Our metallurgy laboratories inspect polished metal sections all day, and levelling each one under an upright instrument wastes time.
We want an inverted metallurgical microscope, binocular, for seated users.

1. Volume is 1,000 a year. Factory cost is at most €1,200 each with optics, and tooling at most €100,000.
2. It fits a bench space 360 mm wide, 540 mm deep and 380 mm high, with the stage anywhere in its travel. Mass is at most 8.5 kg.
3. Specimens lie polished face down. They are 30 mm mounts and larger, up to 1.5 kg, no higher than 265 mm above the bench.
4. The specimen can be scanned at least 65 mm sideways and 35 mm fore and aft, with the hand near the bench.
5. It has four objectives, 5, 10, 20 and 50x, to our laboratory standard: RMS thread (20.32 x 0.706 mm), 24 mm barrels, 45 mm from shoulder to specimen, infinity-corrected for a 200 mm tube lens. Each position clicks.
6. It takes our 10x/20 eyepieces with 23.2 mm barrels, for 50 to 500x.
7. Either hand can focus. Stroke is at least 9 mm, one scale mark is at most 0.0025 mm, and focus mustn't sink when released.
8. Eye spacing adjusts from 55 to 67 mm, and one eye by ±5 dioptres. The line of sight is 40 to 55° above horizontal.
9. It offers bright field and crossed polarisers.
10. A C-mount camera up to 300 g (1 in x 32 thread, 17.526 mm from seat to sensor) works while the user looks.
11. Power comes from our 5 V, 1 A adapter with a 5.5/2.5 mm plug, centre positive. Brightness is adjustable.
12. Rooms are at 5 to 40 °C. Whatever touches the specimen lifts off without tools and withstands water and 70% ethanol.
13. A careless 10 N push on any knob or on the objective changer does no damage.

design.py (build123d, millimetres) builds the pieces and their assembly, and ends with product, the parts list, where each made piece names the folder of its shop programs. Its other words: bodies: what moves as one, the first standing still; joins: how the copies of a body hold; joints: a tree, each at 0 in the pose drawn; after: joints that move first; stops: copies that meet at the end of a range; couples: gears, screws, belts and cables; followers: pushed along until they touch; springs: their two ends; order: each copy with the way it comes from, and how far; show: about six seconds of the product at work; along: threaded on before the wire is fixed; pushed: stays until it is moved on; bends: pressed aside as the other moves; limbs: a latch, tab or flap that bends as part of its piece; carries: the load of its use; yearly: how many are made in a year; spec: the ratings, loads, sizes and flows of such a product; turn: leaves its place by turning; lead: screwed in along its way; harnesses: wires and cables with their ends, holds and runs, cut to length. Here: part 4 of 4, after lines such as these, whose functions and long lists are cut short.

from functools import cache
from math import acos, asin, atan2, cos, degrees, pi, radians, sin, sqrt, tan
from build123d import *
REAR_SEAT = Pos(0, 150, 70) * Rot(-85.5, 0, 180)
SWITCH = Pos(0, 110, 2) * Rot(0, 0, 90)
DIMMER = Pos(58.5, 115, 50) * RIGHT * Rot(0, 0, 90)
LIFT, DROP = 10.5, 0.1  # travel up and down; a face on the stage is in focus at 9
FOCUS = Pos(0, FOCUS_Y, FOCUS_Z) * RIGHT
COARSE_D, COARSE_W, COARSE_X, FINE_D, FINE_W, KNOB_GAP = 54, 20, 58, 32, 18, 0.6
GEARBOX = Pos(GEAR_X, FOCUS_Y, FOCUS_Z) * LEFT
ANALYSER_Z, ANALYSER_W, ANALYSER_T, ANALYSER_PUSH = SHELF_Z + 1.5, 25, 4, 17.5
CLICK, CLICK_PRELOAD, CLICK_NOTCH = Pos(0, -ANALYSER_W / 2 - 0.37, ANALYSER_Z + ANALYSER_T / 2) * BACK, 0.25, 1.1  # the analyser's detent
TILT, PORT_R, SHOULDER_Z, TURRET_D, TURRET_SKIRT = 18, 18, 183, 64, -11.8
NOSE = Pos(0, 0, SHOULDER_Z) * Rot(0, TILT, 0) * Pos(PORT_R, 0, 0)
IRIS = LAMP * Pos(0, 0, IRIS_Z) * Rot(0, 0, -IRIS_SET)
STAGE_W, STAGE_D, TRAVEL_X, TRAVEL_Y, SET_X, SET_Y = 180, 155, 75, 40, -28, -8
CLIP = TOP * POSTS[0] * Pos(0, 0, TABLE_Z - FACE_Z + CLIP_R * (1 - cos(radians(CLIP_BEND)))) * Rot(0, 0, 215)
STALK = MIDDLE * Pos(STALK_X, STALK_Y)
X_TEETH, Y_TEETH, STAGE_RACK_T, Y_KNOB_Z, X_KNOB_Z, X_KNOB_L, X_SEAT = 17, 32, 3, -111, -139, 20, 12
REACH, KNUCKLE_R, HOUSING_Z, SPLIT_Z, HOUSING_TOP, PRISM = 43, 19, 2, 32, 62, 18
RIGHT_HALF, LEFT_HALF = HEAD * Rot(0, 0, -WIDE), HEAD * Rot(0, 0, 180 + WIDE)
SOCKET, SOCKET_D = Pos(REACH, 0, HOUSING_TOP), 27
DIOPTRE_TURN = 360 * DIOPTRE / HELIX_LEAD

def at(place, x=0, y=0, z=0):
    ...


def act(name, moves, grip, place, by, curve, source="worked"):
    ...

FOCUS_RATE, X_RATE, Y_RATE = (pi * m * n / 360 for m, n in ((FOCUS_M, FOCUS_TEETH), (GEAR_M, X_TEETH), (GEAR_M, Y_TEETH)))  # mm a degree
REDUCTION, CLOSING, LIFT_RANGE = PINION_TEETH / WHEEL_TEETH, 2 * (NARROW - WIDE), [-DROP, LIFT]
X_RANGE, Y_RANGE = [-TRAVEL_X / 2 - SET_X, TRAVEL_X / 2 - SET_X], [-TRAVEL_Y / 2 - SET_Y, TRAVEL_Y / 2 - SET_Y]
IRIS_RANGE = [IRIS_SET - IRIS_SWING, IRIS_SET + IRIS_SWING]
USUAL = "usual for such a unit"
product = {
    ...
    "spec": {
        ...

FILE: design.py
        "acts": [
            act("switch on", "switch", "Switch rocker-1", at(REAR_SEAT * SWITCH, 6, 0, 4.4), [["Switch-1", "Switch rocker-1"], "snap action"],
                [[0, 0], [8, 3], [12, -1], [20, 0]], USUAL),
            act("set brightness", "dimmer", "Dimmer knob-1", at(DIMMER, 9, 0, 14), ["grease"], [[0, 10], [10, 8], [300, 8]], USUAL),
            act("lift stage clip", "clip.slide", "Clip sleeve-1", at(CLIP, 3.5, 0, 10), [["Clip sleeve-1", "Clip post-1"]], [[0, 0.1], [40, 0.07]]),
            act("move stage sideways", "x knob", "X knob-1", at(STALK, 10.8, 0, X_KNOB_Z + 10), [["Thrust washer-3", "Stalk collar-1"], "grease"],
                [[0, 25], [10, 20], [X_RANGE[1] / X_RATE, 20]]),
            act("move stage back", "y knob", "Y knob-1", at(STALK, 13.3, 0, Y_KNOB_Z + 9), [["Stalk wave washer-1", "Stalk tube-1"], "grease"],
                [[0, 45], [10, 35], [Y_RANGE[1] / Y_RATE, 35]]),
            act("change objective, knob detent", "turret", "Turret-1", at(NOSE, TURRET_D / 2, 0, -7), [["Detent blade-1", "Turret-1"], "grease"],
                [[0, 0], [1, 160], [4, 45], [86, 45], [89, -70], [90, 0]]),
            act("focus coarsely", "coarse", "Gear knob-1", at(GEARBOX, COARSE_D / 2, 0, 8), [["Friction washer-1", "Gear knob-1"], "grease"],
                [[0, 270], [5, 230], [LIFT / FOCUS_RATE, 230]]),
            act("focus finely", "fine", "Fine knob-1", at(FOCUS, FINE_D / 2 - 0.5, 0, 88), [["Thrust washer-2", "Gear disc-1"], "grease"], [[0, 7], [10, 5.5], [360, 5.5]]),
            act("set eye spacing", "eye spacing", "Prism cover-2", at(LEFT_HALF, REACH, -KNUCKLE_R, 45), [["Hinge wave washer-1", "Left carrier-1"], "grease"],
                [[0, 8], [2, 7], [CLOSING, 7]]),
            act("set dioptre", "dioptre", "Dioptre ring-2", at(LEFT_HALF * SOCKET, 16.5, 0, 27), ["grease"], [[0, 40], [10, 30], [DIOPTRE_TURN, 30]], USUAL),
            act("push analyser in", "analyser", "Analyser slider-1", [74, 0, ANALYSER_Z + 2],
                ["Detent plunger-1", ["Detent ball-1", "Analyser slider-1"], ["Analyser slider-1", "Reflector block-1"]],
                [[0, 0], [-0.01, 4.5], [-CLICK_NOTCH / 2, 1.8], [CLICK_NOTCH / 2 - ANALYSER_PUSH, 1.8], [0.01 - ANALYSER_PUSH, -0.9], [-ANALYSER_PUSH, 0]]),
            act("close aperture", "iris", "Iris lever-1", at(IRIS, 31), [["Iris-1", "Iris ring-1"], "iris leaves"], [[0, 0.6], [3, 0.5], [IRIS_RANGE[1], 0.5]], USUAL),
        ],
    },
    "show": [
        {"move": {"switch": 20, "dimmer": 200}, "seconds": 0.5}, {"light": True, "seconds": 0.5},
        {"move": {"x knob": -SET_X / X_RATE, "y knob": -SET_Y / Y_RATE}, "seconds": 1.5},
        {"move": {"turret": 90}, "seconds": 1}, {"move": {"coarse": 8.8 / FOCUS_RATE}, "seconds": 1}, {"move": {"fine": 360}, "seconds": 0.8},
        {"move": {"head swing": -12, "eye spacing": 24, "analyser": -ANALYSER_PUSH, "iris": 30}, "seconds": 1},
    ],
}
